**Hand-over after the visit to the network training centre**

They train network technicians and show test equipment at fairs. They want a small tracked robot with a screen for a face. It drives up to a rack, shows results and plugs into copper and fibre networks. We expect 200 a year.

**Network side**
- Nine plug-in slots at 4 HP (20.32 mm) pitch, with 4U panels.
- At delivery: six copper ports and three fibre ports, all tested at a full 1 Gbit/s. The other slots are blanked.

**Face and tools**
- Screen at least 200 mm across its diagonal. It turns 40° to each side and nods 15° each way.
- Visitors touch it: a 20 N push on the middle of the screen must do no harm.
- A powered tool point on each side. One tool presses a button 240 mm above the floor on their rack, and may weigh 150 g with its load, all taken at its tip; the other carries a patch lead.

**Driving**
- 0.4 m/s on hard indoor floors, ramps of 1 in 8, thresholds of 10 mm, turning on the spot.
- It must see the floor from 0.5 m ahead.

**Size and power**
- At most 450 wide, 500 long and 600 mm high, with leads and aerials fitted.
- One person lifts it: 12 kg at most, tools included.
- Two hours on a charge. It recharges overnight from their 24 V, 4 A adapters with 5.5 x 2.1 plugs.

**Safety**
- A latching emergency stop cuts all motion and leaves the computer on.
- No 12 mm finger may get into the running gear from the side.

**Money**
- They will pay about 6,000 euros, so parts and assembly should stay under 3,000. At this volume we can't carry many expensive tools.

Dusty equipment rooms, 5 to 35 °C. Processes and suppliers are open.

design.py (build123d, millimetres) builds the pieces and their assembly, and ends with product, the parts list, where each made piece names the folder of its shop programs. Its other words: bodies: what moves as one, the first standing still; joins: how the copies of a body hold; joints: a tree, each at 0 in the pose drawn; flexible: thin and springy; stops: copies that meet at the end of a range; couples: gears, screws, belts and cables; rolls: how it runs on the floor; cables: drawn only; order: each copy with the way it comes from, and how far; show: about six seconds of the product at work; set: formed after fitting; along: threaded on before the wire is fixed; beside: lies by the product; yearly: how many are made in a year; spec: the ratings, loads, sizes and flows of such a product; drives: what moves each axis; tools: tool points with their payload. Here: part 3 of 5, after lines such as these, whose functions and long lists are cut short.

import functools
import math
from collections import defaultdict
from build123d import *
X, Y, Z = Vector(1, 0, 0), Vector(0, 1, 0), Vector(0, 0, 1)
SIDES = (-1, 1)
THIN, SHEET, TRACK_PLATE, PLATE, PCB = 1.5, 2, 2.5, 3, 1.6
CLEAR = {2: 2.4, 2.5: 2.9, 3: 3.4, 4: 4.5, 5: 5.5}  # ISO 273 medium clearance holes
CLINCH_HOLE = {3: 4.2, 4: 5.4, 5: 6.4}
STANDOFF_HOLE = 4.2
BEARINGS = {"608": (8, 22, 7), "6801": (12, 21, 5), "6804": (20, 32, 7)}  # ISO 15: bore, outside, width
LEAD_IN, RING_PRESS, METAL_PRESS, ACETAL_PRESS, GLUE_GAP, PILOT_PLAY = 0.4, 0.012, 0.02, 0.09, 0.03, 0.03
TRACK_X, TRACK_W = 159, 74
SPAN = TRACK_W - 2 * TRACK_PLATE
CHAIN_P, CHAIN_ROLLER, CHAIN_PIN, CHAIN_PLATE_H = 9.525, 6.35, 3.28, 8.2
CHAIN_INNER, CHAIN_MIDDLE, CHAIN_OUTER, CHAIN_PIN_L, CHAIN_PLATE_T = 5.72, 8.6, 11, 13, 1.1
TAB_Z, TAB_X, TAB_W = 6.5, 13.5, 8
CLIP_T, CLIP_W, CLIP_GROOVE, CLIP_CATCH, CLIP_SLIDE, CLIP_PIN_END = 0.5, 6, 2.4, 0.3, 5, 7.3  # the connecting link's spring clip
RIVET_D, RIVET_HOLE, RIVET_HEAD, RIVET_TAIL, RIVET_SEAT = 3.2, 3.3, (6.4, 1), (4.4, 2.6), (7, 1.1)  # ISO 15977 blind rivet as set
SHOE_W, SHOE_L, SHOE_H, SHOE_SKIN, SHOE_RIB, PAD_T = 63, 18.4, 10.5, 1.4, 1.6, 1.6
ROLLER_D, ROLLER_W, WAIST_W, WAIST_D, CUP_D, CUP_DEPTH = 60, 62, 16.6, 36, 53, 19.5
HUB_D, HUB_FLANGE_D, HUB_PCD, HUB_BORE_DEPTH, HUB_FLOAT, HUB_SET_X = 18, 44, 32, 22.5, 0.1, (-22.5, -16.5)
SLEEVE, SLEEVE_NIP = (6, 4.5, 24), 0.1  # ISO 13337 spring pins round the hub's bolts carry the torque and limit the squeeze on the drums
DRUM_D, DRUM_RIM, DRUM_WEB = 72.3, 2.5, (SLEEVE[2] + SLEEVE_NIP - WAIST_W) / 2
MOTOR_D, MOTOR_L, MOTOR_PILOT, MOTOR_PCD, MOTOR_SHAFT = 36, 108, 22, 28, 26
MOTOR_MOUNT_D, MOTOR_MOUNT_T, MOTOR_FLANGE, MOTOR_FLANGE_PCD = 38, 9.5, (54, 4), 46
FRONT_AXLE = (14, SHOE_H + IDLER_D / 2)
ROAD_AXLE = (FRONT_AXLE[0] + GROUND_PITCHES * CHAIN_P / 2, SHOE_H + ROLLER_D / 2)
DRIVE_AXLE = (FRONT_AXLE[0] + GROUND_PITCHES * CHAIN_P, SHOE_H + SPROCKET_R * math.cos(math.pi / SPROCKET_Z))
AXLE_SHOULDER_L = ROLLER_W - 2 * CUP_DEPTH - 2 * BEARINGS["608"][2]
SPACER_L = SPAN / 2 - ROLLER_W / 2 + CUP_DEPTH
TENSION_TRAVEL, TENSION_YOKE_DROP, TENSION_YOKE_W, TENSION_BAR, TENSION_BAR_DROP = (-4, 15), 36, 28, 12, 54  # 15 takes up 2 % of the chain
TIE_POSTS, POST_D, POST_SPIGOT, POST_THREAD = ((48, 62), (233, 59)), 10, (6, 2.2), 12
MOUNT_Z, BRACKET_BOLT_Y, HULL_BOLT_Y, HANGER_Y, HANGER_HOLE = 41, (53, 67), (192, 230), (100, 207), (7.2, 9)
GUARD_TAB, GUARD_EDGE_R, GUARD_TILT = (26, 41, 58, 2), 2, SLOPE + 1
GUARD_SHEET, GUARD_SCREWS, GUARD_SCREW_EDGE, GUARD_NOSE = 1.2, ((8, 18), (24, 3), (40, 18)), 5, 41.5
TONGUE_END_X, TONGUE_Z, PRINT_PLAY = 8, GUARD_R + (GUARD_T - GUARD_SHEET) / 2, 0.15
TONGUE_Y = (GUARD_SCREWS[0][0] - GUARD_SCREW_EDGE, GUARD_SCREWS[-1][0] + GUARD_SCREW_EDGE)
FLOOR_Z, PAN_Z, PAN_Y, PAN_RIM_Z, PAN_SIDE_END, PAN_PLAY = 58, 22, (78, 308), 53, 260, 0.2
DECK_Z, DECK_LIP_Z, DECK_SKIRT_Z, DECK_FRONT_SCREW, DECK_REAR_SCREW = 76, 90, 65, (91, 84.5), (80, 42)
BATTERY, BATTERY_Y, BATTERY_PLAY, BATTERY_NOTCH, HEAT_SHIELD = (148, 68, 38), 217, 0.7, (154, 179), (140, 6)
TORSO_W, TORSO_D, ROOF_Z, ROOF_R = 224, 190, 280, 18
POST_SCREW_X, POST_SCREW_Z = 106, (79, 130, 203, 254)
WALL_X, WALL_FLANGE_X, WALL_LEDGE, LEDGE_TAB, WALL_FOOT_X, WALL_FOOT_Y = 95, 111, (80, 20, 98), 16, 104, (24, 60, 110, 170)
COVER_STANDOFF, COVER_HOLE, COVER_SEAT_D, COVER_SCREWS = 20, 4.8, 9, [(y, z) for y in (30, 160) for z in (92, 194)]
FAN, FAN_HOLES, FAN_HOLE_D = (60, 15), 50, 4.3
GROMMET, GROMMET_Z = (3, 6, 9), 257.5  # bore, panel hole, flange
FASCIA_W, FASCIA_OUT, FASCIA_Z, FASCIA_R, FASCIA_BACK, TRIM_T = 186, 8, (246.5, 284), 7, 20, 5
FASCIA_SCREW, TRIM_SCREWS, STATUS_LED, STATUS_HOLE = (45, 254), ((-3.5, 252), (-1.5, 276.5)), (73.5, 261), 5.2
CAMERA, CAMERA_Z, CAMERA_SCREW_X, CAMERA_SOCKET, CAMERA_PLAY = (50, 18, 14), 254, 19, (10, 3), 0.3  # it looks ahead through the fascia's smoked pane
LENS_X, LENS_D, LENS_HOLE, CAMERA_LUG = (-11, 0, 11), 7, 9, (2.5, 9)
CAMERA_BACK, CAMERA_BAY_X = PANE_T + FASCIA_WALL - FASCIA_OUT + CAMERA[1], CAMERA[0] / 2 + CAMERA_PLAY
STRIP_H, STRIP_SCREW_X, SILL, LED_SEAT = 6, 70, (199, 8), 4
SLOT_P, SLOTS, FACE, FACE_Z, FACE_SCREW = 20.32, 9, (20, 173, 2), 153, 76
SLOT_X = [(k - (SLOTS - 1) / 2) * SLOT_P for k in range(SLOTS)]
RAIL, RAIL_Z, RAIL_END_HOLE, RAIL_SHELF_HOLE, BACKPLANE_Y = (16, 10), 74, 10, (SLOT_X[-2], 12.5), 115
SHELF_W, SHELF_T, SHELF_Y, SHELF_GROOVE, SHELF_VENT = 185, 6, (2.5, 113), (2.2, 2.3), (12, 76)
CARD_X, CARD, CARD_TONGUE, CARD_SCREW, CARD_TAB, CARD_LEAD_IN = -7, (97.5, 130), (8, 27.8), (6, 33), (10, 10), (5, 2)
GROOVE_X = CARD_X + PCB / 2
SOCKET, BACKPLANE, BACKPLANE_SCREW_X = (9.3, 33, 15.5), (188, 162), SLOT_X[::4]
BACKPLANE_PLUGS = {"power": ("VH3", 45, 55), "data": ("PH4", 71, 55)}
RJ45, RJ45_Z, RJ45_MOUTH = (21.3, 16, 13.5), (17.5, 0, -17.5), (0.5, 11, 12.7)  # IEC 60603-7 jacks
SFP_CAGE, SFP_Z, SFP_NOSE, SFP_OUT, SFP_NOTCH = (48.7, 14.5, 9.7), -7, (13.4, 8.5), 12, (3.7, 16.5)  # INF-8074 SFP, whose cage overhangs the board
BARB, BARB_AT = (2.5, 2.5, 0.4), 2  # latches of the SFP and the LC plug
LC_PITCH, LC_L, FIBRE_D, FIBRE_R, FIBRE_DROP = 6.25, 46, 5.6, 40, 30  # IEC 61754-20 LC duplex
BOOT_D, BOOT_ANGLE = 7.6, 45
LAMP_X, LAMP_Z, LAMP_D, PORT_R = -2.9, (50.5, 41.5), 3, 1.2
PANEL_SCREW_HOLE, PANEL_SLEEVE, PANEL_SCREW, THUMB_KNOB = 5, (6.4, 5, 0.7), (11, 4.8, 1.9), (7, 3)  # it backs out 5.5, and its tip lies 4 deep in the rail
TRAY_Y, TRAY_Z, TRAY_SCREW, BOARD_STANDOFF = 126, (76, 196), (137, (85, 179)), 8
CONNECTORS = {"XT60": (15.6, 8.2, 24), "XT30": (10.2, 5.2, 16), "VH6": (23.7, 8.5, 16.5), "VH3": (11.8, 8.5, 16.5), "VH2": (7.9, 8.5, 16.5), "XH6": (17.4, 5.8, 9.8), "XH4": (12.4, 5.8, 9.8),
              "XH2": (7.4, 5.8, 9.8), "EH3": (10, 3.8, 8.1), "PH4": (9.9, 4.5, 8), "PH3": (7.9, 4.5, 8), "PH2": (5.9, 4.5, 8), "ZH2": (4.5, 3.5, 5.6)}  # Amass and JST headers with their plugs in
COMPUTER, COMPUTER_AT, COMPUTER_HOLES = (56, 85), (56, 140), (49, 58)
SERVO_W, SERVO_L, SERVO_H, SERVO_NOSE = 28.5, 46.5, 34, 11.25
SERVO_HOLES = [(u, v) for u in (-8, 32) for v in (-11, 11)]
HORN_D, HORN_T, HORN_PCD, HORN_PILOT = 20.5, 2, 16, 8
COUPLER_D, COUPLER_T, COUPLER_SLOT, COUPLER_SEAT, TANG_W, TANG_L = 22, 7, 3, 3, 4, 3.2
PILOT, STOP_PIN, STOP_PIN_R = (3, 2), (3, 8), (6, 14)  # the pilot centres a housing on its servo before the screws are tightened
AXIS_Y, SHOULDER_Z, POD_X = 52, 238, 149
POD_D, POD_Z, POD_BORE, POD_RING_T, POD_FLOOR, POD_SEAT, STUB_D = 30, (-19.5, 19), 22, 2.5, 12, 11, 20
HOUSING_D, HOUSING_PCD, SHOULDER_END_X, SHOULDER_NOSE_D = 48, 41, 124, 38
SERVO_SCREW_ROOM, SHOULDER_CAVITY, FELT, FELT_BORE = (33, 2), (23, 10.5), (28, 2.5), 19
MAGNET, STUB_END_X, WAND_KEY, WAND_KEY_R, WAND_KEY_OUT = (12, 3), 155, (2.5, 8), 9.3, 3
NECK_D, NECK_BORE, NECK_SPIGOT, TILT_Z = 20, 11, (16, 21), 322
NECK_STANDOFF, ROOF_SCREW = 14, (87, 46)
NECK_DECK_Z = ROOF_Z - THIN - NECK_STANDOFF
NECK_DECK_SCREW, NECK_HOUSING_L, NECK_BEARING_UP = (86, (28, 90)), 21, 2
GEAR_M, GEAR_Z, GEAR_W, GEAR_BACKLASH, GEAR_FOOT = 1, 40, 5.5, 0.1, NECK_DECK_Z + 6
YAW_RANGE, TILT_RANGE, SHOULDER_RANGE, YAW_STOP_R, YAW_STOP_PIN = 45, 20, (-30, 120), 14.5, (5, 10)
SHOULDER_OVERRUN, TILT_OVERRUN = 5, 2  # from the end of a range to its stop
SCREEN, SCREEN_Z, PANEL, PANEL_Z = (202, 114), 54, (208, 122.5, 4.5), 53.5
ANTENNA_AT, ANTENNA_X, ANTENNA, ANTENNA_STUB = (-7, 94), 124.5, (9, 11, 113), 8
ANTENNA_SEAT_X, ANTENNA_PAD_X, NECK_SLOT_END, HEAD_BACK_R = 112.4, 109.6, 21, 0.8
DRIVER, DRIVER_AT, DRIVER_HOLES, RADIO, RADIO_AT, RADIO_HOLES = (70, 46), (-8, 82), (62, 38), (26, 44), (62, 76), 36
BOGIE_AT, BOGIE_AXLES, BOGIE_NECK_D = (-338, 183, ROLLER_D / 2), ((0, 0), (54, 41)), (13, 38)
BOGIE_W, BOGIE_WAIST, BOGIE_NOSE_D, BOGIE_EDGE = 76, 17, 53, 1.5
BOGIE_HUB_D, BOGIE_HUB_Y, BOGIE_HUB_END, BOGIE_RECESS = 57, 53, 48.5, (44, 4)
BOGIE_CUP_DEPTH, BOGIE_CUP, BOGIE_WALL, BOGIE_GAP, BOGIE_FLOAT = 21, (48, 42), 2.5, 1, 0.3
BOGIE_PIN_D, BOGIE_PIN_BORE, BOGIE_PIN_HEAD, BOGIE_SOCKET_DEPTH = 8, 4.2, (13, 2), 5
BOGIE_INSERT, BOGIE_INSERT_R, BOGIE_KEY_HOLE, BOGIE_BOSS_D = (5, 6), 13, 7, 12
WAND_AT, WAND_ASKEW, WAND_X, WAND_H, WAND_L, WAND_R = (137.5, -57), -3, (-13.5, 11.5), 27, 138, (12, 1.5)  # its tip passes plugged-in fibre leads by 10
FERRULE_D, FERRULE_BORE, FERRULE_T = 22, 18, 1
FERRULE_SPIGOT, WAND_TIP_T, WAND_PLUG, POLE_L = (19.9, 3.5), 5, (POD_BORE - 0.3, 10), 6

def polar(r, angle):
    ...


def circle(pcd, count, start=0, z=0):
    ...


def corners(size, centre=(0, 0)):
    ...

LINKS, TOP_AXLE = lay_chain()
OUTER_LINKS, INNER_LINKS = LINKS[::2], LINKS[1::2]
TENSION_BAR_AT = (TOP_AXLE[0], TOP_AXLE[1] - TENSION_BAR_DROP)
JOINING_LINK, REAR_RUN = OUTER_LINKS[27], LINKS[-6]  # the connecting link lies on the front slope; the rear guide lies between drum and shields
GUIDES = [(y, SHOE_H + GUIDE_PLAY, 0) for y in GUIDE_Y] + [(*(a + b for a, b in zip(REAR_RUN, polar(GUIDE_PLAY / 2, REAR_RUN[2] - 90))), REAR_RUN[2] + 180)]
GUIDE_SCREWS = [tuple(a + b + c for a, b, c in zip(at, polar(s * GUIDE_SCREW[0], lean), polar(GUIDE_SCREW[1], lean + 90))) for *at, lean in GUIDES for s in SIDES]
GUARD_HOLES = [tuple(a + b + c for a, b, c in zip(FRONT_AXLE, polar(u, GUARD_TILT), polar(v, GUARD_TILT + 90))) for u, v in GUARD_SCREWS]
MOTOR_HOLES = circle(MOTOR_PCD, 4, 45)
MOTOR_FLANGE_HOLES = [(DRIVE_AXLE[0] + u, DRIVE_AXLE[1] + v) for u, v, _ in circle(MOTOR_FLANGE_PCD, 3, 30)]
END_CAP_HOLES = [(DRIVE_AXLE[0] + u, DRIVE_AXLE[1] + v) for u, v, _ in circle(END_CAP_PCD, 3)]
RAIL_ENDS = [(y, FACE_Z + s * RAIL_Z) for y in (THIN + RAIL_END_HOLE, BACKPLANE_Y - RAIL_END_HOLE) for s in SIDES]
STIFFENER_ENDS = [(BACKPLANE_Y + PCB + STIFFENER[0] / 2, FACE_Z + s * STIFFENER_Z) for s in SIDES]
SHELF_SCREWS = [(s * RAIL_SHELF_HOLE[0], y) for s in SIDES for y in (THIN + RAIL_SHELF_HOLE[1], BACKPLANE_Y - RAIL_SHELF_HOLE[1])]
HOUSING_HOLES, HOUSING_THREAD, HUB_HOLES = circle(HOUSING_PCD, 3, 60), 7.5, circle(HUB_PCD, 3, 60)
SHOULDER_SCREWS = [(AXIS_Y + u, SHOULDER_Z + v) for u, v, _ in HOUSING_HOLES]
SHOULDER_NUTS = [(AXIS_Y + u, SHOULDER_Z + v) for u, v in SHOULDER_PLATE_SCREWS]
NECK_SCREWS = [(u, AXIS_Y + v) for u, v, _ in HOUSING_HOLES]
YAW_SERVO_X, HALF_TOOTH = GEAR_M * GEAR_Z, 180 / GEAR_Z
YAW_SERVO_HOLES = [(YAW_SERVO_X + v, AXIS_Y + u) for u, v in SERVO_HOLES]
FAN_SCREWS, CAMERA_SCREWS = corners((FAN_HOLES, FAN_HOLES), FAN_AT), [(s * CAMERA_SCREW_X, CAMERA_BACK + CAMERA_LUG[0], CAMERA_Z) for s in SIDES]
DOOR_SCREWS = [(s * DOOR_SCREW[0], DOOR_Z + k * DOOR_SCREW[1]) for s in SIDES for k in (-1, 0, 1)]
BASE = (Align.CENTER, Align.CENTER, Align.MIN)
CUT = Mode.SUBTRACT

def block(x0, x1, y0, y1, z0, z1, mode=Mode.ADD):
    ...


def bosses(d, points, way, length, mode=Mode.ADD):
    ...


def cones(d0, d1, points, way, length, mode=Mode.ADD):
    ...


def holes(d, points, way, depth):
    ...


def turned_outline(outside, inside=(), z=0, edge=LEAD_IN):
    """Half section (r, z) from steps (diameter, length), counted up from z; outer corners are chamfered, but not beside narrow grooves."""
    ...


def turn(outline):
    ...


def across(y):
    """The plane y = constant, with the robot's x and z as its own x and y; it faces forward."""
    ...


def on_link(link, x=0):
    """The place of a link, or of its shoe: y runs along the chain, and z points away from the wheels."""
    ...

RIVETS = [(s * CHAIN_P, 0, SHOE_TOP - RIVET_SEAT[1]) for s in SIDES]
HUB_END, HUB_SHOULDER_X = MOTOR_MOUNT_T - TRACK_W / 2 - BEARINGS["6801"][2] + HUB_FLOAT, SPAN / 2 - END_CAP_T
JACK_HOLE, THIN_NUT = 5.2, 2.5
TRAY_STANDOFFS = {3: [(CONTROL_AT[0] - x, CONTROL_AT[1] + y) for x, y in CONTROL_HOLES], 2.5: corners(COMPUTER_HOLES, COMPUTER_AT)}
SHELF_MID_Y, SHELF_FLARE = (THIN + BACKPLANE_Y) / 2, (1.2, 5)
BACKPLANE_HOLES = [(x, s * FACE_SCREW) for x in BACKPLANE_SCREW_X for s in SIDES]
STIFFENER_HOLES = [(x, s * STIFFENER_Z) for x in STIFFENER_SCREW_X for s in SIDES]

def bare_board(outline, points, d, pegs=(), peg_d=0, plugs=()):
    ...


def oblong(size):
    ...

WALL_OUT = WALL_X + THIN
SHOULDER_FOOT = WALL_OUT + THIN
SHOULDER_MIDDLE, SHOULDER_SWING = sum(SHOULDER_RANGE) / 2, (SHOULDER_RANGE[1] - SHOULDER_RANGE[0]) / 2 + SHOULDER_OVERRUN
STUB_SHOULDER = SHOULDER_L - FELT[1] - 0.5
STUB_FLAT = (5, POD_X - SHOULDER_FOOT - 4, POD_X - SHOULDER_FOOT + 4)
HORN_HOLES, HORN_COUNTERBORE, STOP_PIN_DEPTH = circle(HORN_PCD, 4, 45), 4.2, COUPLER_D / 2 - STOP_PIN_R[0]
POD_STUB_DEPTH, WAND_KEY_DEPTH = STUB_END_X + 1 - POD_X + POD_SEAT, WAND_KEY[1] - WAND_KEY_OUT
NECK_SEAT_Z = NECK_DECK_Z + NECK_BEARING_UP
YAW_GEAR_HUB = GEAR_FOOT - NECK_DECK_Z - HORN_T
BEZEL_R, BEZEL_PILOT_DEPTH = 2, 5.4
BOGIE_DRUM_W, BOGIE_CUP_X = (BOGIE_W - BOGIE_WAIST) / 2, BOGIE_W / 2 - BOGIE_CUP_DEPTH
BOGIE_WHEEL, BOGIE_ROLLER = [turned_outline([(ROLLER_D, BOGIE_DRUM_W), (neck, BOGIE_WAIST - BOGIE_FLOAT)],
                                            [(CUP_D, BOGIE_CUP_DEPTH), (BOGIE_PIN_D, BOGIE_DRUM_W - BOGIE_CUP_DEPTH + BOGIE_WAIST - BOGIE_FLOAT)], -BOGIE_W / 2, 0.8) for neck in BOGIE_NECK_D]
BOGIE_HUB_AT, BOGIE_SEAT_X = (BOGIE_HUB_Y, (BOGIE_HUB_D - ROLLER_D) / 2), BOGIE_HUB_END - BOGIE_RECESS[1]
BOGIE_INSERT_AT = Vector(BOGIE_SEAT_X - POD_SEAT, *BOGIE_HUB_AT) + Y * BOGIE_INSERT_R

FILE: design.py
@functools.cache
def make_bogie_carrier():
    """Two drums and the hub in one; the origin is the middle of the front axle. The front drum widens from the waist into the hub, which fits a shoulder stub in place of its pod."""
    inner, outer, upper = BOGIE_WAIST / 2, BOGIE_W / 2, BOGIE_AXLES[1]
    with BuildPart() as carrier:
        for x, d in ((inner, BOGIE_NOSE_D), (outer, ROLLER_D)):
            with BuildSketch(Plane.YZ.offset(x)):
                with Locations((0, (d - ROLLER_D) / 2)):
                    Circle(d / 2)
                    Rectangle(BOGIE_HUB_Y, d / 2, align=Align.MIN)
        loft(ruled=True)
        bosses(ROLLER_D, [(inner, *upper)], X, BOGIE_DRUM_W)
        fillet([edge for face in carrier.faces().filter_by(Axis.X) for edge in face.edges()], BOGIE_EDGE)
        cones(*BOGIE_CUP, [(outer, *p) for p in BOGIE_AXLES], -X, BOGIE_DRUM_W - BOGIE_WALL, CUT)
        bosses(BOGIE_PIN_HEAD[0] + BOGIE_WALL, [(inner, *p) for p in BOGIE_AXLES], X, BOGIE_CUP_X - inner)
        bosses(BOGIE_HUB_D, [(BOGIE_HUB_END, *BOGIE_HUB_AT)], -X, BOGIE_HUB_END + inner - BOGIE_GAP)
        fillet(carrier.faces().sort_by(Axis.X)[-1].edges(), 2 * BOGIE_EDGE)
        holes(BOGIE_NECK_D[1] + 2 * BOGIE_GAP, [(inner, *upper)], -X, BOGIE_WAIST)
        holes(BOGIE_HUB_D - 2 * BOGIE_WALL, [(-inner, *BOGIE_HUB_AT)], X, BOGIE_SEAT_X + inner - BOGIE_WALL)
        bosses(STUB_D, [(BOGIE_SEAT_X, *BOGIE_HUB_AT)], -X, POD_STUB_DEPTH)
        bosses(BOGIE_BOSS_D, [BOGIE_INSERT_AT - Y * BOGIE_INSERT_R], Y, (BOGIE_HUB_D - BOGIE_WALL) / 2)
        holes(BOGIE_RECESS[0], [(BOGIE_HUB_END, *BOGIE_HUB_AT)], -X, BOGIE_RECESS[1])
        holes(12 + PRINT_PLAY, [(BOGIE_SEAT_X, *BOGIE_HUB_AT)], -X, POD_STUB_DEPTH)
        holes(BOGIE_KEY_HOLE, [BOGIE_INSERT_AT], Y, BOGIE_HUB_D / 2)  # for the set screw, which bears on the stub's flat
        holes(BOGIE_INSERT[0], [BOGIE_INSERT_AT], -Y, BOGIE_INSERT_R)
        holes(BOGIE_PIN_D + 0.1, [(inner, *p) for p in BOGIE_AXLES], X, BOGIE_SOCKET_DEPTH)
        holes(CLEAR[4], [(inner, *p) for p in BOGIE_AXLES], X, BOGIE_DRUM_W)
    return carrier.part


FERRULE = turned_outline([FERRULE_SPIGOT, (FERRULE_D, FERRULE_T)], [(FERRULE_BORE, FERRULE_SPIGOT[1] + FERRULE_T)], WAND_L - FERRULE_SPIGOT[1], 0.3)
POLE = turned_outline([(MAGNET[0], POLE_L)], z=-WAND_PLUG[1])
WAND_NOTCH = (WAND_KEY[0] + 0.3, WAND_KEY_OUT + 0.5)  # for the pod's key pin


@functools.cache
def make_wand():
    """A bar of D section; z = 0 is the shoulder of the plug, which stands in a pod."""
    (x0, x1), (plug_d, plug_l), (notch_w, notch_l) = WAND_X, WAND_PLUG, WAND_NOTCH
    with BuildPart() as wand:
        with BuildSketch() as section:
            with Locations(((x0 + x1) / 2, 0)):
                Rectangle(x1 - x0, WAND_H)
            for side, r in zip((0, -1), WAND_R):
                fillet(section.vertices().group_by(Axis.X)[side], r)
        extrude(amount=WAND_L)
        bosses(plug_d, [(0, 0, 0)], -Z, plug_l)
        chamfer(wand.faces().sort_by(Axis.Z)[0].edges(), 0.8)
        block(WAND_KEY_R - notch_w / 2, plug_d, -notch_w / 2, notch_w / 2, -plug_l, notch_l - plug_l, CUT)
        holes(MAGNET[0] + PRINT_PLAY, [(0, 0, -plug_l)], Z, POLE_L)
        holes(FERRULE_SPIGOT[0] + PRINT_PLAY, [(0, 0, WAND_L)], -Z, FERRULE_SPIGOT[1])
    return wand.part


@functools.cache
def make_wand_ferrule():
    with BuildPart() as ferrule:
        turn(FERRULE)
    return ferrule.part


@functools.cache
def make_wand_tip():
    """The rubber pad that presses a button, within the ferrule."""
    with BuildPart() as tip:
        Cylinder(FERRULE_BORE / 2 - 0.1, WAND_TIP_T, align=BASE)
    return tip.part


@functools.cache
def make_wand_pole():
    """The pod's magnet holds the wand by this."""
    with BuildPart() as pole:
        turn(POLE)
    return pole.part


# Bought parts, to their catalogue sizes
SCREW_HEADS = {"ISO4762": {2: (3.8, 2, 1.5), 2.5: (4.5, 2.5, 2), 4: (7, 4, 3)}, "ISO7380": {2.5: (4.7, 1.4, 1.5), 3: (5.7, 1.65, 2), 4: (7.6, 2.2, 2.5), 5: (9.5, 2.75, 3)},
               "ISO10642": {2.5: (5.6, 0, 1.5), 3: (6.72, 0, 2)}, "TAPPING": {2.2: (4.2, 1.8, 0), 2.9: (5.5, 2.4, 0)}}  # head, its height, key
CLINCH_BODY = {3: (6.3, 1.5), 4: (7.9, 2), 5: (8.7, 2)}


@functools.cache
def make_screw(name):
    kind, size = name.split()
    d, length = map(float, size.lstrip("M").split("x"))
    head, high, key = SCREW_HEADS[kind][d]
    tip = [(0, -length), (0.1 * d, -length), (d / 2, 0.8 * d - length)] if kind == "TAPPING" else [(0, -length), (0.38 * d, -length), (d / 2, 0.12 * d - length)]
    top = {"ISO4762": [(d / 2, 0), (head / 2, 0), (head / 2, 0.9 * high), (0.45 * head, high)], "ISO10642": [(d / 2, (d - head) / 2), (head / 2, 0)],
           "ISO7380": [(d / 2, 0), (head / 2, 0), (head / 2, 0.15 * high), (0.42 * head, 0.55 * high), (0.24 * head, high)],
           "TAPPING": [(d / 2, 0), (head / 2, 0), (head / 2, 0.55 * high), (0.33 * head, high)]}[kind]
    with BuildPart() as screw:
        turn(tip + top + [(0, high)])
        with BuildSketch(Plane.XY.offset(high)):
            if key:
                RegularPolygon(key / 2, 6, major_radius=False)
            else:
                Rectangle(0.55 * head, 0.12 * head)
                Rectangle(0.12 * head, 0.55 * head)
        extrude(amount=-0.4 * d, mode=CUT)
    return screw.part


@functools.cache
def make_flange_screw():
    with BuildPart() as screw:
        add(make_screw("ISO7380 M3x6"))
        bosses(6.9, [(0, 0, 0)], Z, 0.4)
    return screw.part


@functools.cache
def make_set_screw():
    with BuildPart() as screw:
        turn([(0, -5), (1.55, -5), (2, -4.5), (2, 0), (0, 0)])
        with BuildSketch():
            RegularPolygon(1, 6, major_radius=False)
        extrude(amount=-2, mode=CUT)
    return screw.part


@functools.cache
def make_hexagon(flats, high, bore=0, shank=(0, 0), collar=(0, 0)):
    """A nut or a hexagon bolt."""
    with BuildPart() as nut:
        with BuildSketch():
            RegularPolygon(flats / 2, 6, major_radius=False)
        extrude(amount=high)
        if shank[0]:
            bosses(shank[0], [(0, 0, 0)], -Z, shank[1])
        if collar[0]:
            bosses(collar[0], [(0, 0, high)], Z, collar[1])
        if bore:
            holes(bore, [(0, 0, 0)], Z, high + collar[1])
    return nut.part


@functools.cache
def make_round(outside, inside=(), z=0, edge=0):
    """A plain round part from its steps (diameter, length)."""
    with BuildPart() as part:
        turn(turned_outline(outside, inside, z, edge or math.inf))
    return part.part


def make_clinch_nut(size):
    body, high = CLINCH_BODY[size]
    return make_round(((CLINCH_HOLE[size], 0.9), (body, high)), ((size, 0.9 + high),), -0.9)

def make_standoff(size, length):
    return make_round(((STANDOFF_HOLE, length),), ((size, length),))


def make_bearing_ring(name, outer):
    bore, outside, wide = BEARINGS[name]
    race = round(bore + 0.32 * (outside - bore), 1)
    return make_round(((outside if outer else race, wide),), ((race + 0.5 if outer else bore, wide),), 0, 0.3)


@functools.cache
def make_circlip(groove, outside, thick):
    with BuildPart() as clip:
        add(make_round(((outside, thick),), ((groove, thick),)))
        block(0, outside, -1, 1, 0, thick, CUT)
    return clip.part


@functools.cache
def make_spring_sleeve():
    outside, bore, long = SLEEVE
    with BuildPart() as sleeve:
        add(make_round(((outside + 2 * METAL_PRESS, long),), ((bore, long),), -long / 2, 0.3))
        block(0, outside, -0.2, 0.2, -long, long, CUT)
    return sleeve.part


def make_panel_sleeve():
    """z = 0 lies on the faceplate; its lip keeps the screw."""
    (d, high, lip), shank = PANEL_SLEEVE, FACE[2] - 0.1
    return make_round(((PANEL_SCREW_HOLE + 2 * METAL_PRESS, shank), (d, high)), ((3, shank + high - lip), (PANEL_SCREW[2] + 0.1, lip)), -shank, 0.2)


def make_thumb_screw():
    long, thread, waist = PANEL_SCREW
    return make_round(((2.5, thread), (waist, long - thread), THUMB_KNOB), z=PANEL_SLEEVE[1] - long, edge=0.3)


def chain_tabs():
    """The two bent tabs of an outer link."""
    inside = CHAIN_OUTER / 2 - CHAIN_PLATE_T
    with BuildPart() as tabs:
        for s in SIDES:
            block(s * inside, s * CHAIN_OUTER / 2, -TAB_W / 2, TAB_W / 2, 0, TAB_Z)
            block(s * inside, s * TAB_X, -TAB_W / 2, TAB_W / 2, TAB_Z - CHAIN_PLATE_T, TAB_Z)
        holes(RIVET_HOLE, RIVETS, -Z, TAB_Z)
    return tabs.part


@functools.cache
def make_chain():
    """An open length, drawn as it is closed by its connecting link, whose two pins are longer and grooved for the clip."""
    tabs, pin_end = chain_tabs(), (CHAIN_PIN, (CHAIN_PIN_L - CHAIN_INNER) / 2)
    joining_pins = [(on_link(JOINING_LINK) * Pos(CHAIN_OUTER / 2, s * CHAIN_P / 2, 0)).position for s in SIDES]
    with BuildPart() as chain:
        for links, inside, outside, high in ((INNER_LINKS, CHAIN_INNER, CHAIN_MIDDLE, CHAIN_PLATE_H - 0.2), (OUTER_LINKS, CHAIN_OUTER - 2 * CHAIN_PLATE_T, CHAIN_OUTER, CHAIN_PLATE_H)):
            with BuildSketch(Plane.YZ, mode=Mode.PRIVATE) as plates:
                with Locations(*[Location((y, z, 0), heading) for y, z, heading in links]):
                    SlotCenterToCenter(CHAIN_P, high)
            side = extrude(plates.sketch, amount=(outside - inside) / 2, dir=X, mode=Mode.PRIVATE)
            add([Pos(x, 0, 0) * side for x in (inside / 2, -outside / 2)])
        with Locations(*map(on_link, OUTER_LINKS)):
            add(tabs)
        pins = [Vector(0, y, z) + Vector(0, *polar(CHAIN_P / 2, heading)) for y, z, heading in LINKS]
        with Locations(*[Plane(p, z_dir=X) for p in pins]):
            add(make_round((pin_end, (CHAIN_ROLLER, CHAIN_INNER), pin_end), z=-CHAIN_PIN_L / 2))
        holes(CHAIN_PIN + 0.2, joining_pins, X, CHAIN_PIN_L / 2)
        with Locations(*[Plane(p, z_dir=X) for p in joining_pins]):
            add(make_round(((CLIP_GROOVE, CLIP_T + 0.1), (CHAIN_PIN, CLIP_PIN_END - CHAIN_OUTER / 2 - CLIP_T - 0.1))))
    return chain.part


@functools.cache
def make_chain_clip():
    """It goes over one pin by its window, and is pushed along x until its mouth snaps over the other."""
    mouth = CLIP_GROOVE / 2 - CLIP_CATCH
    with BuildPart() as clip:
        with BuildSketch():
            SlotCenterToCenter(CHAIN_P, CLIP_W)
            SlotCenterToCenter(CHAIN_P, CLIP_GROOVE, mode=CUT)
            SlotOverall(CLIP_SLIDE, CHAIN_PIN + 0.2, mode=CUT)
            with Locations((CHAIN_P / 2, 0)):
                Polygon((0, -mouth), (1.2, -mouth), (CLIP_W / 2, -CHAIN_PIN / 2), (CLIP_W / 2, CHAIN_PIN / 2), (1.2, mouth), (0, mouth), align=None, mode=CUT)
        extrude(amount=CLIP_T)
    return clip.part


def make_rivet():
    """As it is set; z = 0 lies under its head."""
    grip = RIVETS[0][2] - TAB_Z + CHAIN_PLATE_T
    return make_round((RIVET_TAIL, (RIVET_D, grip), RIVET_HEAD), ((0, RIVET_TAIL[1]), (1.8, grip + RIVET_HEAD[1])), -grip - RIVET_TAIL[1])


@functools.cache
def make_gearmotor():
    with BuildPart() as motor:
        turn(turned_outline([(MOTOR_D - 4, 14), (MOTOR_D - 0.4, 57), (MOTOR_D, MOTOR_L - 71), (MOTOR_PILOT - 0.04, 2)], z=-MOTOR_L))
        holes(8.1, [(0, 0, 2)], -Z, 12)
        holes(3, MOTOR_HOLES, -Z, 7)
    return motor.part


@functools.cache
def make_gearmotor_shaft():
    with BuildPart() as shaft:
        turn(turned_outline([(7.98, MOTOR_SHAFT + 10)], z=-10))
        block(3, 5, -5, 5, 5, MOTOR_SHAFT, CUT)
    return shaft.part


@functools.cache
def make_servo():
    with BuildPart() as servo:
        block(-SERVO_NOSE, SERVO_L - SERVO_NOSE, -SERVO_W / 2, SERVO_W / 2, -SERVO_H, 0)
        chamfer(servo.edges().filter_by(Axis.Z), 1.5)
        holes(HORN_D + 0.4, [(0, 0, 0)], -Z, 2)
        holes(6.1, [(0, 0, 0)], -Z, 8)
        holes(2.5, [(*p, 0) for p in SERVO_HOLES], -Z, 5.5)
    return servo.part


@functools.cache
def make_horn():
    with BuildPart() as horn:
        add(make_round(((6, 6.2), (HORN_D, HORN_T + 1.8), (HORN_PILOT, 1.8)), z=-8))
        holes(2, circle(HORN_PCD, 4, 45, HORN_T), -Z, 4)
    return horn.part


@functools.cache
def make_battery():
    with BuildPart() as pack:
        Box(*BATTERY, align=BASE)
        fillet(pack.edges(), 4)
    return pack.part


@functools.cache
def make_camera():
    """z = 0 is its back, with the socket; it looks along -z."""
    wide, deep, high = CAMERA
    with BuildPart() as camera:
        block(-wide / 2, wide / 2, -high / 2, high / 2, -deep, 0)
        fillet(camera.edges().filter_by(Axis.Z), 2)
        bosses(CAMERA_SOCKET[0], [(0, 0, 0)], Z, CAMERA_SOCKET[1])
        holes(LENS_D, [(x, 0, -deep) for x in LENS_X], Z, 1)
        holes(3, [(s * CAMERA_SCREW_X, 0, 0) for s in SIDES], -Z, 5)
    return camera.part


@functools.cache
def make_connector(kind):
    """A keyed header with its plug in."""
    wide, deep, high = CONNECTORS[kind]
    with BuildPart() as connector:
        Box(wide, deep, 0.7 * high, align=BASE)
        Box(wide - 1.2, deep - 1.2, high, align=BASE)
    return connector.part


@functools.cache
def make_fan():
    with BuildPart() as fan:
        with BuildSketch():
            RectangleRounded(FAN[0], FAN[0], 4)
            Circle(FAN[0] / 2 - 2, mode=CUT)
            Circle(13)
            with PolarLocations(20, 7):
                Rectangle(18, 3, rotation=25)
            with GridLocations(FAN_HOLES, FAN_HOLES, 2, 2):
                Circle(FAN_HOLE_D / 2, mode=CUT)
        extrude(amount=FAN[1])
    return fan.part


@functools.cache
def make_cable_tie(d, high):
    """An adhesive mount with its tie drawn round d, along y."""
    with BuildPart() as tie:
        block(-6.25, 6.25, -6.25, 6.25, 0, 2.5)
        block(-1.5, 1.5, -1.25, 1.25, 0, high)
        bosses(d + 2, [(0, -1.25, high)], Y, 2.5)
        holes(d, [(0, -1.25, high)], Y, 2.5)
    return tie.part


@functools.cache
def make_module(size, points, parts):
    """A bought circuit board: its mounting holes, and its chips and sockets as (x, y, width, length, height)."""
    with BuildPart() as module:
        add(bare_board(oblong(size), points, 2.7))
        for x, y, wide, long, high in parts:
            block(x - wide / 2, x + wide / 2, y - long / 2, y + long / 2, PCB, PCB + high)
    return module.part


def make_computer():
    return make_module(COMPUTER, tuple(corners(COMPUTER_HOLES)), ((0, -6, 18, 18, 9), (-14.5, 35, 14, 15, 14), (0.5, 35, 14, 15, 15), (15, 35, 13, 15, 15), (24, 0, 5, 50, 8.5), (-24, -8, 7, 24, 3.5)))


def make_display_driver():
    return make_module(DRIVER, tuple(corners(DRIVER_HOLES)), ((0, 2, 16, 16, 2), (-8, -19, 15, 8, 6), (14, -19, 10, 8, 6), (0, 20, 30, 5, 2.5), (-31, -6, 7, 10, 4), (-22, -20, 6, 5, 4)))


def make_radio():
    return make_module(RADIO, ((0, RADIO_HOLES / 2), (0, -RADIO_HOLES / 2)), ((0, 0, 18, 18, 3), (-8, 13, 3, 3, 2), (8, 13, 3, 3, 2), (8, -14, 7, 6, 4)))


@functools.cache
def make_display():
    with BuildPart() as panel:
        Box(*PANEL, align=BASE)
        fillet(panel.edges().filter_by(Axis.Z), BEZEL_R)
    return panel.part


@functools.cache
def make_rj45():
    """z = 0 stands on the card, x = 0 is its mouth."""
    long, wide, high = RJ45
    with BuildPart() as jack:
        block(0, long, -wide / 2, wide / 2, 0, high)
        block(0, 14, -5.85, 5.85, 3, 10.5, CUT)
        block(0, 14, -2, 2, 1, 3, CUT)
    return jack.part


def barb(x, y, z, rise):
    """A latch that is pushed in along +x."""
    with BuildSketch(Plane.XZ.offset(-y), mode=Mode.PRIVATE) as ramp:
        Polygon((x, z), (x + BARB[0], z), (x, z + rise), align=None)
    extrude(ramp.sketch, amount=BARB[1] / 2, both=True)


@functools.cache
def make_sfp_cage():
    long, wide, high = SFP_CAGE
    with BuildPart() as cage:
        block(-FACE[2] - 1, long - FACE[2] - 1, -wide / 2, wide / 2, 0, high)
        block(-FACE[2] - 1, long - 8, -SFP_NOSE[0] / 2, SFP_NOSE[0] / 2, (high - SFP_NOSE[1]) / 2, (high + SFP_NOSE[1]) / 2, CUT)
        block(BARB_AT, BARB_AT + BARB[0], -BARB[1] / 2, BARB[1] / 2, 0, high / 2, CUT)
    return cage.part


@functools.cache
def make_sfp():
    """x = 0 is the back of the faceplate."""
    with BuildPart() as module:
        block(-SFP_OUT, SFP_CAGE[0] - 8, -SFP_NOSE[0] / 2, SFP_NOSE[0] / 2, -SFP_NOSE[1] / 2, SFP_NOSE[1] / 2)
        for s in SIDES:
            block(-SFP_OUT, 8 - SFP_OUT, s * LC_PITCH / 2 - 2.25, s * LC_PITCH / 2 + 2.25, -2.25, 2.25, CUT)
            block(BARB_AT - SFP_OUT, BARB_AT + BARB[0] - SFP_OUT, (s * LC_PITCH - BARB[1]) / 2, (s * LC_PITCH + BARB[1]) / 2, 0, 3, CUT)
        barb(BARB_AT, 0, -SFP_NOSE[1] / 2, -BARB[2])
    return module.part


@functools.cache
def make_lc_plug():
    """x = 0 lies on the transceiver's nose."""
    with BuildPart() as plug:
        for s in SIDES:
            block(-4, 8, s * LC_PITCH / 2 - 2.25, s * LC_PITCH / 2 + 2.25, -2.25, 2.25)
            barb(BARB_AT, s * LC_PITCH / 2, 2.25, BARB[2])
        block(-22, -3, -6.3, 6.3, -4.2, 4.2)
        block(-15, -4, -4, 4, 4.2, 5.6)
        cones(8.4, BOOT_D, [(-22, 0, 0)], -X, LC_L - 22)
        with BuildSketch(Plane.YZ.offset(-LC_L)):
            Circle(BOOT_D / 2)
        revolve(axis=Axis((-LC_L, -FIBRE_R, 0), Z), revolution_arc=BOOT_ANGLE)
    return plug.part


@functools.cache
def make_fibre_lead():
    with BuildPart() as lead:
        with BuildLine() as way:
            bend = CenterArc((0, -FIBRE_R), FIBRE_R, 90 + BOOT_ANGLE, 90 - BOOT_ANGLE)
            Line((-FIBRE_R, -FIBRE_R), (-FIBRE_R, 10 - FIBRE_R - FIBRE_DROP))
        with BuildSketch(Plane(bend @ 0, z_dir=bend % 0)):
            Circle(FIBRE_D / 2)
        sweep(path=way.line)
        cones(FIBRE_D, 2.5, [(-FIBRE_R, 10 - FIBRE_R - FIBRE_DROP, 0)], -Y, 10)
    return lead.part


@functools.cache
def make_card_lamp():
    with BuildPart() as lamp:
        block(0.3, 6.5, -2.3, 2.3, 0, 5)
        bosses(2.8, [(0.3, 0, LAMP_X - CARD_X - PCB)], -X, FACE[2] + 0.6)
    return lamp.part


@functools.cache
def make_edge_socket():
    wide, long, high = SOCKET
    with BuildPart() as socket:
        Box(wide, long, high, align=BASE)
        block(-0.9, 0.9, -CARD_TONGUE[1] / 2 - 0.2, CARD_TONGUE[1] / 2 + 0.2, high - CARD_TONGUE[0] - 0.5, high, CUT)
    return socket.part


@functools.cache
def make_rocker():
    with BuildPart() as rocker:
        block(-9.5, 9.5, -6.35, 6.35, -11, 0)
        block(-3.9, 3.9, -2.4, 2.4, -17, -11)
        block(-10.5, 10.5, -7.5, 7.5, 0, 2)
        with BuildSketch(across(5)):
            Polygon((-8.3, 2), (8.3, 2), (8.3, 5), (-8.3, 3), align=None)
        extrude(amount=10)
        for s in SIDES:
            block(s * 9.5, s * 10.1, -3, 3, -THIN - 2, -THIN - 0.05)
    return rocker.part


@functools.cache
def make_antenna_base():
    """z = 0 bears on the head's side."""
    reach = ANTENNA_X - ANTENNA_SEAT_X
    return make_round(((6.35, 8), (ANTENNA_STUB, reach), (4, 6)), z=-8)


@functools.cache
def make_antenna():
    """z runs outward along its hinge, x up the blade."""
    thick, wide, long = ANTENNA
    with BuildPart() as blade:
        with BuildSketch(Plane.YZ.offset(-wide / 2)):
            with Locations((0, thick / 2)):
                RectangleRounded(wide, thick, 3)
        extrude(amount=long + wide / 2)
        with BuildSketch(Plane.XZ):
            Polygon((long - 4, 0), (long + 1, 0), (long + 1, thick), (long, thick), align=None)
        extrude(amount=wide, both=True, mode=CUT)
        holes(4, [(0, 0, 0)], Z, 6)
    return blade.part


# Where each copy stands, what it moves with, how it is joined, and the order of assembly.
# Set screws, and the screws of tracks, drives and bearing housings, go in with medium thread locker, which is not listed as a join
AT, BODIES, JOINS, ORDER = defaultdict(list), defaultdict(list, chassis=[]), [], []
JOINTS, STOPS, COUPLES, DRIVES, TOOLS, WHEELS = [], [], [], [], [], []
HANDS = {-1: "left", 1: "right"}
HEAD = Vector(0, AXIS_Y, TILT_Z)


def on(point, z_dir=Z, x_dir=None):
    return Location(Plane(Vector(point), x_dir=x_dir, z_dir=z_dir))


def copy(piece, place=Location(), body="chassis"):
    AT[piece].append(place)
    BODIES[body].append(f"{piece}-{len(AT[piece])}")
    return BODIES[body][-1]


def put(names, way=None, travel=20):
    return {"put": [names] if isinstance(names, str) else list(names)} | ({} if way is None else {"from": list(way), "travel": travel})


def group(name, *steps):
    ORDER.append({"group": name, "steps": list(steps)})
    return "@" + name


def fix(name, to, how):
    JOINS.append([name, to, how])
    return name


def screws(piece, points, out, body="chassis"):
    return put([copy(piece, on(p, out), body) for p in points], out, float(piece.split("x")[-1]) + 2)


def pressed(piece, into, points, out, body="chassis", travel=5):
    return put([fix(copy(piece, on(p, out), body), into, "press") for p in points], out, travel)


def bearing(name, point, way, seat, shaft, seat_body, shaft_body, seated="press"):
    """Both rings, standing on point along way."""
    return [fix(copy(f"Bearing {name} outer", on(point, way), seat_body), seat, seated), fix(copy(f"Bearing {name} inner", on(point, way), shaft_body), shaft, "press")]


def hinge(name, parent, at, axis, **more):
    JOINTS.append({"name": name, "type": "hinge", "on": parent, "moves": name, "at": list(at), "axis": list(axis)} | more)


def end_stops(joint, ends, overrun, *between):
    STOPS.extend({"joint": joint, "at": end + s * overrun, "between": list(between)} for s, end in zip(SIDES, ends))


def tensioner(name, centre):
    """The yoke under the top idler, with the jack bolt locked in its foot, standing on its bar."""
    below = lambda drop: centre - Z * drop
    nuts = [put(copy("Thin nut M5", on(below(drop), -Z)), -Z, 40) for drop in (TENSION_YOKE_DROP, *[TENSION_BAR_DROP - TENSION_BAR / 2 - k * THIN_NUT for k in (2, 1)])]
    return group(name, put(copy("Tension yoke", Location(centre))), screws("Jack bolt M5x40", [below(TENSION_YOKE_DROP - SHEET)], Z), *nuts, put(copy("Tension bar", Location(below(TENSION_BAR_DROP))), -Z, 30))


def roller_set(name, piece, centre, out, top):
    """A roller with its axle, bearings and spacers, built aside."""
    axle, roller = copy("Top axle" if top else "Axle", on(centre, out, Z)), copy(piece, on(centre, X), name)
    steps = [put(roller), put(axle, X, 70)]
    steps += [put(bearing("608", centre + X * s * AXLE_SHOULDER_L / 2, X * s, roller, axle, name, "chassis"), X * s, 32) for s in SIDES]
    if top:
        steps.append(put(tensioner(f"{name} tensioner", centre), -Z, 55))
    steps += [put(copy("Axle spacer", on(centre + X * s * (SPAN / 2 - SPACER_L), X * s)), X * s, 27) for s in SIDES]
    hinge(name, "chassis", centre, X)
    return roller, group(f"{name} set", *steps)


def track_module(s):
    hand, out = HANDS[s], X * s
    point = lambda x, p: Vector(s * (TRACK_X + x), *p)
    along = lambda x, p=DRIVE_AXLE: on(point(x, p), out, Z)
    drive, inner, outer = f"{hand} track", -TRACK_W / 2, TRACK_W / 2
    base, mount = copy("Inner track plate", Pos(s * (TRACK_X + inner + TRACK_PLATE / 2) - TRACK_PLATE / 2, 0, 0)), copy("Motor mount", along(inner))
    motor = [copy("Gearmotor", along(inner)), copy("Gearmotor shaft", along(inner), drive)]
    steps = [put(base), pressed("Clinch nut M5", base, [point(inner + TRACK_PLATE, (y, MOUNT_Z)) for y in BRACKET_BOLT_Y + HULL_BOLT_Y], out),
             put(mount, out, 10), screws("Screw M3x8", [point(inner, p) for p in MOTOR_FLANGE_HOLES], -out),
             put(motor, -out, 30), screws("Screw M3x16", [(along(inner + MOTOR_MOUNT_T) * Pos(p)).position for p in MOTOR_HOLES], out)]

    hub, sprocket = copy("Drive hub", along(0), drive), copy("Sprocket", along(0), drive)
    cap = copy("Bearing cap", along(HUB_SHOULDER_X) * Rot(0, 0, -90 * s))
    bolts = [along(0) * Pos(p) for p in HUB_HOLES]
    clamp = WAIST_W / 2 + DRUM_WEB + 0.8
    # The hub's bearings are pressed on it at the bench; their outer rings slide into their seats with retaining compound
    wheel = group(f"{hand} drive wheel", put(hub), put(sprocket, out, 40), put([fix(fix(copy("Spring sleeve", p, drive), hub, "press"), sprocket, "press") for p in bolts], out, 25),
                  put(copy("Drive drum", along(WAIST_W / 2), drive), out, 30), put(copy("Drive drum", on(point(-WAIST_W / 2, DRIVE_AXLE), -out, Z), drive), -out, 30),
                  *[put([copy("Washer M4", p * Pos(0, 0, e * (clamp - 0.4) - 0.4), drive) for p in bolts], out * e, 20) for e in SIDES],
                  put([copy("Cap screw M4x35", p * Pos(0, 0, clamp), drive) for p in bolts], out, 40), put([copy("Lock nut M4", p * Pos(0, 0, -clamp) * Rot(180, 0, 0), drive) for p in bolts], -out, 12),
                  put(bearing("6801", point(HUB_END, DRIVE_AXLE), out, mount, hub, "chassis", drive, "glue"), -out, 10),
                  put(bearing("608", point(HUB_SHOULDER_X, DRIVE_AXLE), out, cap, hub, "chassis", drive, "glue"), out, 10))
    steps.append(put(wheel, out, 25))
    hinge(drive, "chassis", point(0, DRIVE_AXLE), X)
    DRIVES.append({"joint": drive, "by": motor, "rated": 1, "peak": 3, "speed": 720})
    WHEELS.append([drive, sprocket])

    chain = copy("Track chain", Pos(s * TRACK_X, 0, 0))
    for name, piece, axle in (("front idler", "Idler", FRONT_AXLE), ("road roller", "Road roller", ROAD_AXLE), ("top idler", "Idler", TOP_AXLE)):
        roller, built = roller_set(f"{hand} {name}", piece, point(0, axle), out, axle is TOP_AXLE)
        steps.append(put(built, out, 75))
        if piece == "Idler":  # the shoes turn the road roller too, which the chain doesn't touch
            COUPLES.append({"follows": f"{hand} {name}", "drive": drive, "between": [roller, sprocket], "belt": chain})
    guides = [copy("Track guide", Location(point(0, at)) * Rot(lean, 0, 0)) for *at, lean in GUIDES]
    ends = lambda x, way, *more: [screws("Screw M4x10", [point(x, p) for p in (FRONT_AXLE, ROAD_AXLE, TENSION_BAR_AT, *TIE_POSTS, *more)], way), screws("Tapping screw 2.9x13", [point(x, p) for p in GUIDE_SCREWS], way)]
    steps += [put(guides, out, 75), put([copy("Tie post", along(0, p)) for p in TIE_POSTS], out, 75), *ends(inner, -out)]
    # The chain is laid round the wheels as an open length, with the top idler down, and is closed on the front slope by its connecting link and the clip
    uphill = Vector(0, *polar(1, JOINING_LINK[2]))
    clip = fix(copy("Chain clip", on((s * TRACK_X + CHAIN_OUTER / 2 + 0.05, *JOINING_LINK[:2]), X, uphill)), chain, "snap")
    steps += [{"put": [chain], "in_place": "wound"}, put(clip) | {"path": [list(uphill * -CLIP_SLIDE), [5, 0, 0]]}]

    plate = copy("Outer track plate", Pos(s * (TRACK_X + outer - TRACK_PLATE / 2) - TRACK_PLATE / 2, 0, 0))
    side = group(f"{hand} outer plate", put(plate), pressed("Clinch nut M3", plate, [point(outer - TRACK_PLATE, p) for p in GUARD_HOLES], -out),
                 put(cap, -out, 5), screws("Screw M3x10", [point(outer, p) for p in END_CAP_HOLES], out))
    steps += [put(side, out, 15), *ends(outer, out, TOP_AXLE), put([copy("Set screw M4x5", on(point(x, DRIVE_AXLE) + Z * 8, Z), drive) for x in HUB_SET_X], Z, 36)]

    caps = {e: [] for e in SIDES}
    for link in OUTER_LINKS:  # each shoe is riveted from outside, and its pad then covers the heads
        place, away = on_link(link, s * TRACK_X), (0, *polar(1, link[2] + 90))
        shoe = copy("Track shoe", place)
        rivets = [fix(fix(copy("Blind rivet", place * Pos(p)), shoe, "stake"), chain, "stake") for p in RIVETS]
        steps += [put(shoe, away, 12), put(rivets, away, 8), put(fix(copy("Track pad", place), shoe, "snap"), away, 4)]
        for e in SIDES:
            caps[e].append(fix(copy("Shoe cap", place * on((e * SHOE_W / 2, 0, 0), X * e, Y * e)), shoe, "snap"))
    steps += [put(caps[e], X * e, 6) for e in SIDES]
    on_slope = Location(point(0, FRONT_AXLE)) * Rot(GUARD_TILT, 0, 0)
    guard, bracket = copy(f"{hand.title()} guard", on_slope), copy("Guard bracket", on_slope if s > 0 else on_slope * Pos(0, sum(TONGUE_Y), 0) * Rot(0, 0, 180))
    steps += [put(group(f"{hand} guard", put(guard), put(fix(bracket, guard, "glue"), out, 32)), out, 70), screws("Screw M3x6", [point(outer + GUARD_SHEET, p) for p in GUARD_HOLES], out)]
    return group(f"{hand} track module", *steps)


def servo(name, piece, place, turn_by, case_body, horn_body, output):
    """A servo with its coupler or gear, which carries the stop pin, screwed on the horn; gives the unit, that piece, its pin and the steps that fit it."""
    turned = place * Rot(0, 0, turn_by)
    unit = [copy(piece, place, case_body), copy(piece + " horn", turned, horn_body)]
    foot, out = turned * Pos(0, 0, HORN_T), Plane(place).z_dir
    part = copy(output, foot, horn_body)
    if output == "Coupler":
        under_head, screw, pin, pin_at = COUPLER_SEAT, "Cap screw M2x6", "Stop pin 3x8", foot * on((0, -STOP_PIN_R[0], COUPLER_T / 2), -Y)
    else:
        under_head, screw, pin, pin_at = YAW_GEAR_HUB + 1, "Cap screw M2x8", "Stop pin 5x10", foot * on((0, YAW_STOP_R, YAW_GEAR_HUB + GEAR_W - 0.5), -Z)
    stop = fix(copy(pin, pin_at, horn_body), part, "press")
    pinned = group(f"{name} output with its pin", put(part), put(stop, Plane(pin_at).z_dir, 8))
    return unit, part, stop, [put(pinned, out, 12), screws(screw, [(foot * Pos(x, y, under_head)).position for x, y, _ in HORN_HOLES], out, horn_body)]


def side_wall(s):
    wall = copy(f"{HANDS[s].title()} wall")
    return group(f"{HANDS[s]} side", put(wall), pressed("Clinch nut M3", wall, [(s * POST_SCREW_X, 2 * THIN, z) for z in POST_SCREW_Z], Y),
                 pressed("Clinch nut M3", wall, [(s * POST_SCREW_X, TORSO_D - 2 * THIN, z) for z in POST_SCREW_Z[::3]], -Y),
                 pressed("Clinch nut M3", wall, [(s * NECK_DECK_SCREW[0], y, NECK_DECK_Z - THIN) for y in NECK_DECK_SCREW[1]], -Z),
                 pressed("Clinch nut M3", wall, [(s * WALL_X, *p) for p in SHOULDER_NUTS], X * -s),
                 pressed("Clinch nut M4", wall, [(s * WALL_FOOT_X, y, FLOOR_Z + THIN) for y in WALL_FOOT_Y], Z),
                 pressed(f"Standoff M3x{COVER_STANDOFF}", wall, [(s * WALL_X, *p) for p in COVER_SCREWS], X * s))


def shoulder(s):
    """The shoulder's cartridge: plate, servo and the stub in its housing. It goes into the wall from outside."""
    hand, out = HANDS[s], X * s
    joint, axis = f"{hand} shoulder", lambda x: Vector(s * x, AXIS_Y, SHOULDER_Z)
    unit, _, stop, fitting = servo(joint, "Shoulder servo", on(axis(WALL_OUT), out, Y), 90, "chassis", joint, "Coupler")
    housing, stub = copy("Shoulder housing", on(axis(SHOULDER_FOOT), out, Y) * Rot(0, 0, s * SHOULDER_MIDDLE)), copy("Shoulder stub", on(axis(SHOULDER_FOOT), out, -Z), joint)
    inner = SHOULDER_FOOT + SHOULDER_CAVITY[1]
    # The outer bearing is pressed on the stub first, and slides into its seat with retaining compound as the stub is pressed into the inner one
    spindle = group(f"{hand} stub with its bearing", put(stub), put(bearing("6801", axis(SHOULDER_FOOT + STUB_SHOULDER), -out, housing, stub, "chassis", joint, "glue"), -out, 24))
    built = group(f"{hand} stub in its housing", put(housing), put(bearing("6801", axis(inner), out, housing, stub, "chassis", joint), -out, 16), put(spindle, out, 28),
                  put(copy("Circlip 12", on(axis(inner), -out), joint), -out, 12), put(fix(copy("Felt ring", on(axis(SHOULDER_END_X), -out)), housing, "glue"), out, 35))
    cartridge = group(f"{joint} cartridge", put(copy("Shoulder plate", on(axis(WALL_OUT), out, Y))), put(unit, -out, 8), screws("Screw M2.5x6", [axis(SHOULDER_FOOT) + Vector(0, u, v) for u, v in SERVO_HOLES], out),
                      *fitting, put(built, out, 10), screws("Screw M3x8", [(s * WALL_OUT, *p) for p in SHOULDER_SCREWS], -out))
    hinge(joint, "chassis", axis(POD_X), X, range=list(SHOULDER_RANGE))
    end_stops(joint, SHOULDER_RANGE, SHOULDER_OVERRUN, stop, housing)
    DRIVES.append({"joint": joint, "by": unit, "rated": 0.6, "peak": 3, "speed": 60})  # all servos are rated at a fifth of their stall torque
    return [put(cartridge, out, 55), screws("Screw M3x6", [(s * SHOULDER_FOOT, *p) for p in SHOULDER_NUTS], out)]


def pod(s):
    joint, centre = f"{HANDS[s]} shoulder", Vector(s * POD_X, AXIS_Y, SHOULDER_Z)
    body = copy("Pod", on(centre, Z, X * s), joint)
    built = group(f"{HANDS[s]} pod", put(body), put(fix(copy("Pod ring", on(centre + Z * POD_Z[1]), joint), body, "glue"), Z, 5),
                  put(fix(copy("Magnet", on(centre + Z * (POD_FLOOR - MAGNET[1])), joint), body, "glue"), Z, 15),
                  pressed("Key pin 2.5x8", body, [centre + Vector(s * WAND_KEY_R, 0, POD_FLOOR - WAND_KEY_DEPTH)], Z, joint, 16))
    TOOLS.append({"on": body, "at": list(centre + Z * (POD_FLOOR + WAND_PLUG[1] + WAND_L - FERRULE_SPIGOT[1] + WAND_TIP_T)), "payload_kg": 0.15})  # the tip of the wand, once it is plugged in; the payload includes the wand
    return [put(built, X * s, 22), put(copy("Set screw M4x5", on(centre - Z * (STUB_FLAT[0] + 5), -Z), joint), -Z, 18)]


def shelf(s):
    """A guide shelf on its two rails; s = 1 is the upper one."""
    z = FACE_Z + s * RAIL_Z
    rails = [copy("Rail", on((0, y, z), Z * s, X * e * s)) for y, e in ((THIN, 1), (BACKPLANE_Y, -1))]
    face = z - s * (RAIL[1] / 2 + SHELF_T)
    steps = [put(copy("Guide shelf", on((0, SHELF_MID_Y, face), Z * -s, X))), put(rails, Z * s, 10), screws("Countersunk screw M3x12", [(*p, face) for p in SHELF_SCREWS], Z * -s)]
    if s > 0:
        steps.append(put(fix(copy("Neck cable tie", Pos(0, BACKPLANE_Y - RAIL[0] / 2, z + RAIL[1] / 2)), rails[1], "glue"), Z, 5))
    return group(f"{'upper' if s > 0 else 'lower'} shelf", *steps)

def neck():
    top, axis = NECK_DECK_Z + PLATE, lambda z: Vector(0, AXIS_Y, z)
    deck, housing, post = copy("Neck deck", Pos(0, 0, NECK_DECK_Z)), copy("Neck housing", on(axis(NECK_DECK_Z), Z, X)), copy("Neck post", Location(HEAD), "neck yaw")
    foot, place = NECK_DECK_Z - NECK_HOUSING_L, on((YAW_SERVO_X, AXIS_Y, NECK_DECK_Z), Z, Y)
    # The upper bearing is pressed on the post first, and slides into its seat with retaining compound as the post is pressed into the lower one
    spindle = group("neck post with its bearing", put(post), put(bearing("6804", axis(NECK_SEAT_Z), -Z, housing, post, "chassis", "neck yaw", "glue"), -Z, 28))
    seated = group("neck housing with its bearing", put(housing), put(bearing("6804", axis(foot), Z, housing, post, "chassis", "neck yaw"), -Z, 10))
    unit, gear, _, fitting = servo("yaw", "Neck servo", place, HALF_TOOTH - 90, "chassis", "yaw gear", "Yaw gear")
    hinge("neck yaw", "chassis", axis(ROOF_Z), Z, range=[-YAW_RANGE, YAW_RANGE])
    hinge("yaw gear", "chassis", place.position, Z)
    COUPLES.append({"follows": "yaw gear", "drive": "neck yaw", "ratio": -1, "between": [gear, post]})
    DRIVES.append({"joint": "neck yaw", "by": unit, "rated": 0.3, "peak": 1.5, "speed": 90})
    return group("neck", put(deck), pressed("Standoff M3x14", deck, [(s * ROOF_SCREW[0], ROOF_SCREW[1], NECK_DECK_Z) for s in SIDES], Z), put(seated, -Z, 10), screws("Screw M3x8", [(*p, top) for p in NECK_SCREWS], Z),
                 put(unit, -Z, 10), screws("Screw M2.5x8", [(*p, top) for p in YAW_SERVO_HOLES], Z), put(spindle, Z, 35), put(copy("Circlip 20", on(axis(foot), -Z), "neck yaw"), -Z, 8), *fitting)


def card_cage():
    walls = {s: side_wall(s) for s in SIDES}
    back = BACKPLANE_Y + PCB
    board = copy("Backplane", on((0, back, FACE_Z), -Y, X))
    backplane = group("backplane", put(board), put([fix(copy("Edge socket", on((x + GROOVE_X, BACKPLANE_Y, FACE_Z), -Y, X)), board, "solder") for x in SLOT_X], -Y, 5),
                      put([fix(copy(f"Connector {kind}", on((x, back, FACE_Z + z), Y, X)), board, "solder") for kind, x, z in BACKPLANE_PLUGS.values()], Y, 5),
                      put([copy("Stiffener", Pos(0, back, z)) for _, z in STIFFENER_ENDS], Y, 5), screws("Screw M2.5x8", [(x, BACKPLANE_Y, FACE_Z + z) for x, z in STIFFENER_HOLES], -Y))
    tray = copy("Board tray")
    boards = group("board tray", put(tray), *[pressed("Clinch nut M3", tray, [(s * (WALL_X - THIN), TRAY_SCREW[0], z) for z in TRAY_SCREW[1]], X * -s) for s in SIDES],
                   *[pressed(f"Standoff M{size}x8", tray, [(x, TRAY_Y, z) for x, z in points], Y) for size, points in TRAY_STANDOFFS.items()])
    return group("card cage", put(walls[-1]), put([shelf(s) for s in SIDES], X, 20), put(walls[1], X, 40), *[screws("Screw M4x8", [(s * WALL_OUT, *p) for p in RAIL_ENDS], X * s) for s in SIDES],
                 put(backplane, Y, 95), screws("Screw M2.5x6", [(x, back, FACE_Z + z) for x, z in BACKPLANE_HOLES], Y), *[screws("Screw M3x8", [(s * WALL_OUT, *p) for p in STIFFENER_ENDS], X * s) for s in SIDES],
                 put(boards, Y, 70), *[screws("Screw M3x6", [(s * WALL_OUT, TRAY_SCREW[0], z) for z in TRAY_SCREW[1]], X * s) for s in SIDES],
                 put(neck(), Z, 40), screws("Screw M3x8", [(s * NECK_DECK_SCREW[0], y, NECK_DECK_Z + PLATE) for s in SIDES for y in NECK_DECK_SCREW[1]], Z))


def torso_shell():
    shell, fascia, strip_z = copy("Torso shell"), copy("Fascia"), FASCIA_Z[0] - STRIP_H / 2
    steps = [put(fascia), put(fix(copy("Status lamp", on((STATUS_LED[0], LED_SEAT - FASCIA_OUT, STATUS_LED[1]), -Y)), fascia, "glue"), Y, 12),
             put(copy("Camera", on((0, CAMERA_BACK, CAMERA_Z), Y, X)), -Z, 20), screws("Screw M3x6", CAMERA_SCREWS, Y), put(fix(copy("Fascia pane"), fascia, "glue"), -Y, 5)]
    for s in SIDES:  # the knurled inserts are melted in, not pressed
        steps += [pressed("Insert M2.5", fascia, [(s * FASCIA_W / 2, *p) for p in TRIM_SCREWS], X * s, travel=6), put(copy(f"{HANDS[s].title()} trim"), X * s, 5),
                  screws("Countersunk screw M2.5x8", [(s * (FASCIA_W / 2 + TRIM_T), *p) for p in TRIM_SCREWS], X * s)]
    trimmed = group("fascia", *steps)
    return group("shell", put(shell), pressed("Clinch nut M3", shell, [(x, TORSO_D - THIN, z) for x, z in DOOR_SCREWS + [(s * DECK_FRONT_SCREW[0], DECK_FRONT_SCREW[1]) for s in SIDES]], -Y),
                 put(fix(copy("Felt ring", on((0, AXIS_Y, ROOF_Z - THIN), -Z)), shell, "glue"), -Z, 5), put(fix(copy("Grommet", on((STATUS_LED[0], 0, GROMMET_Z), Y)), shell, "snap"), -Y, 8),
                 put(trimmed, -Y, 35), screws("Tapping screw 2.2x6.5", [(s * FASCIA_SCREW[0], THIN, FASCIA_SCREW[1]) for s in SIDES], Y),
                 put(copy("Fascia strip", on((0, 0, strip_z), -Y, X)), -Y, 10), screws("Screw M3x5", [(s * STRIP_SCREW_X, THIN, strip_z) for s in SIDES], Y))
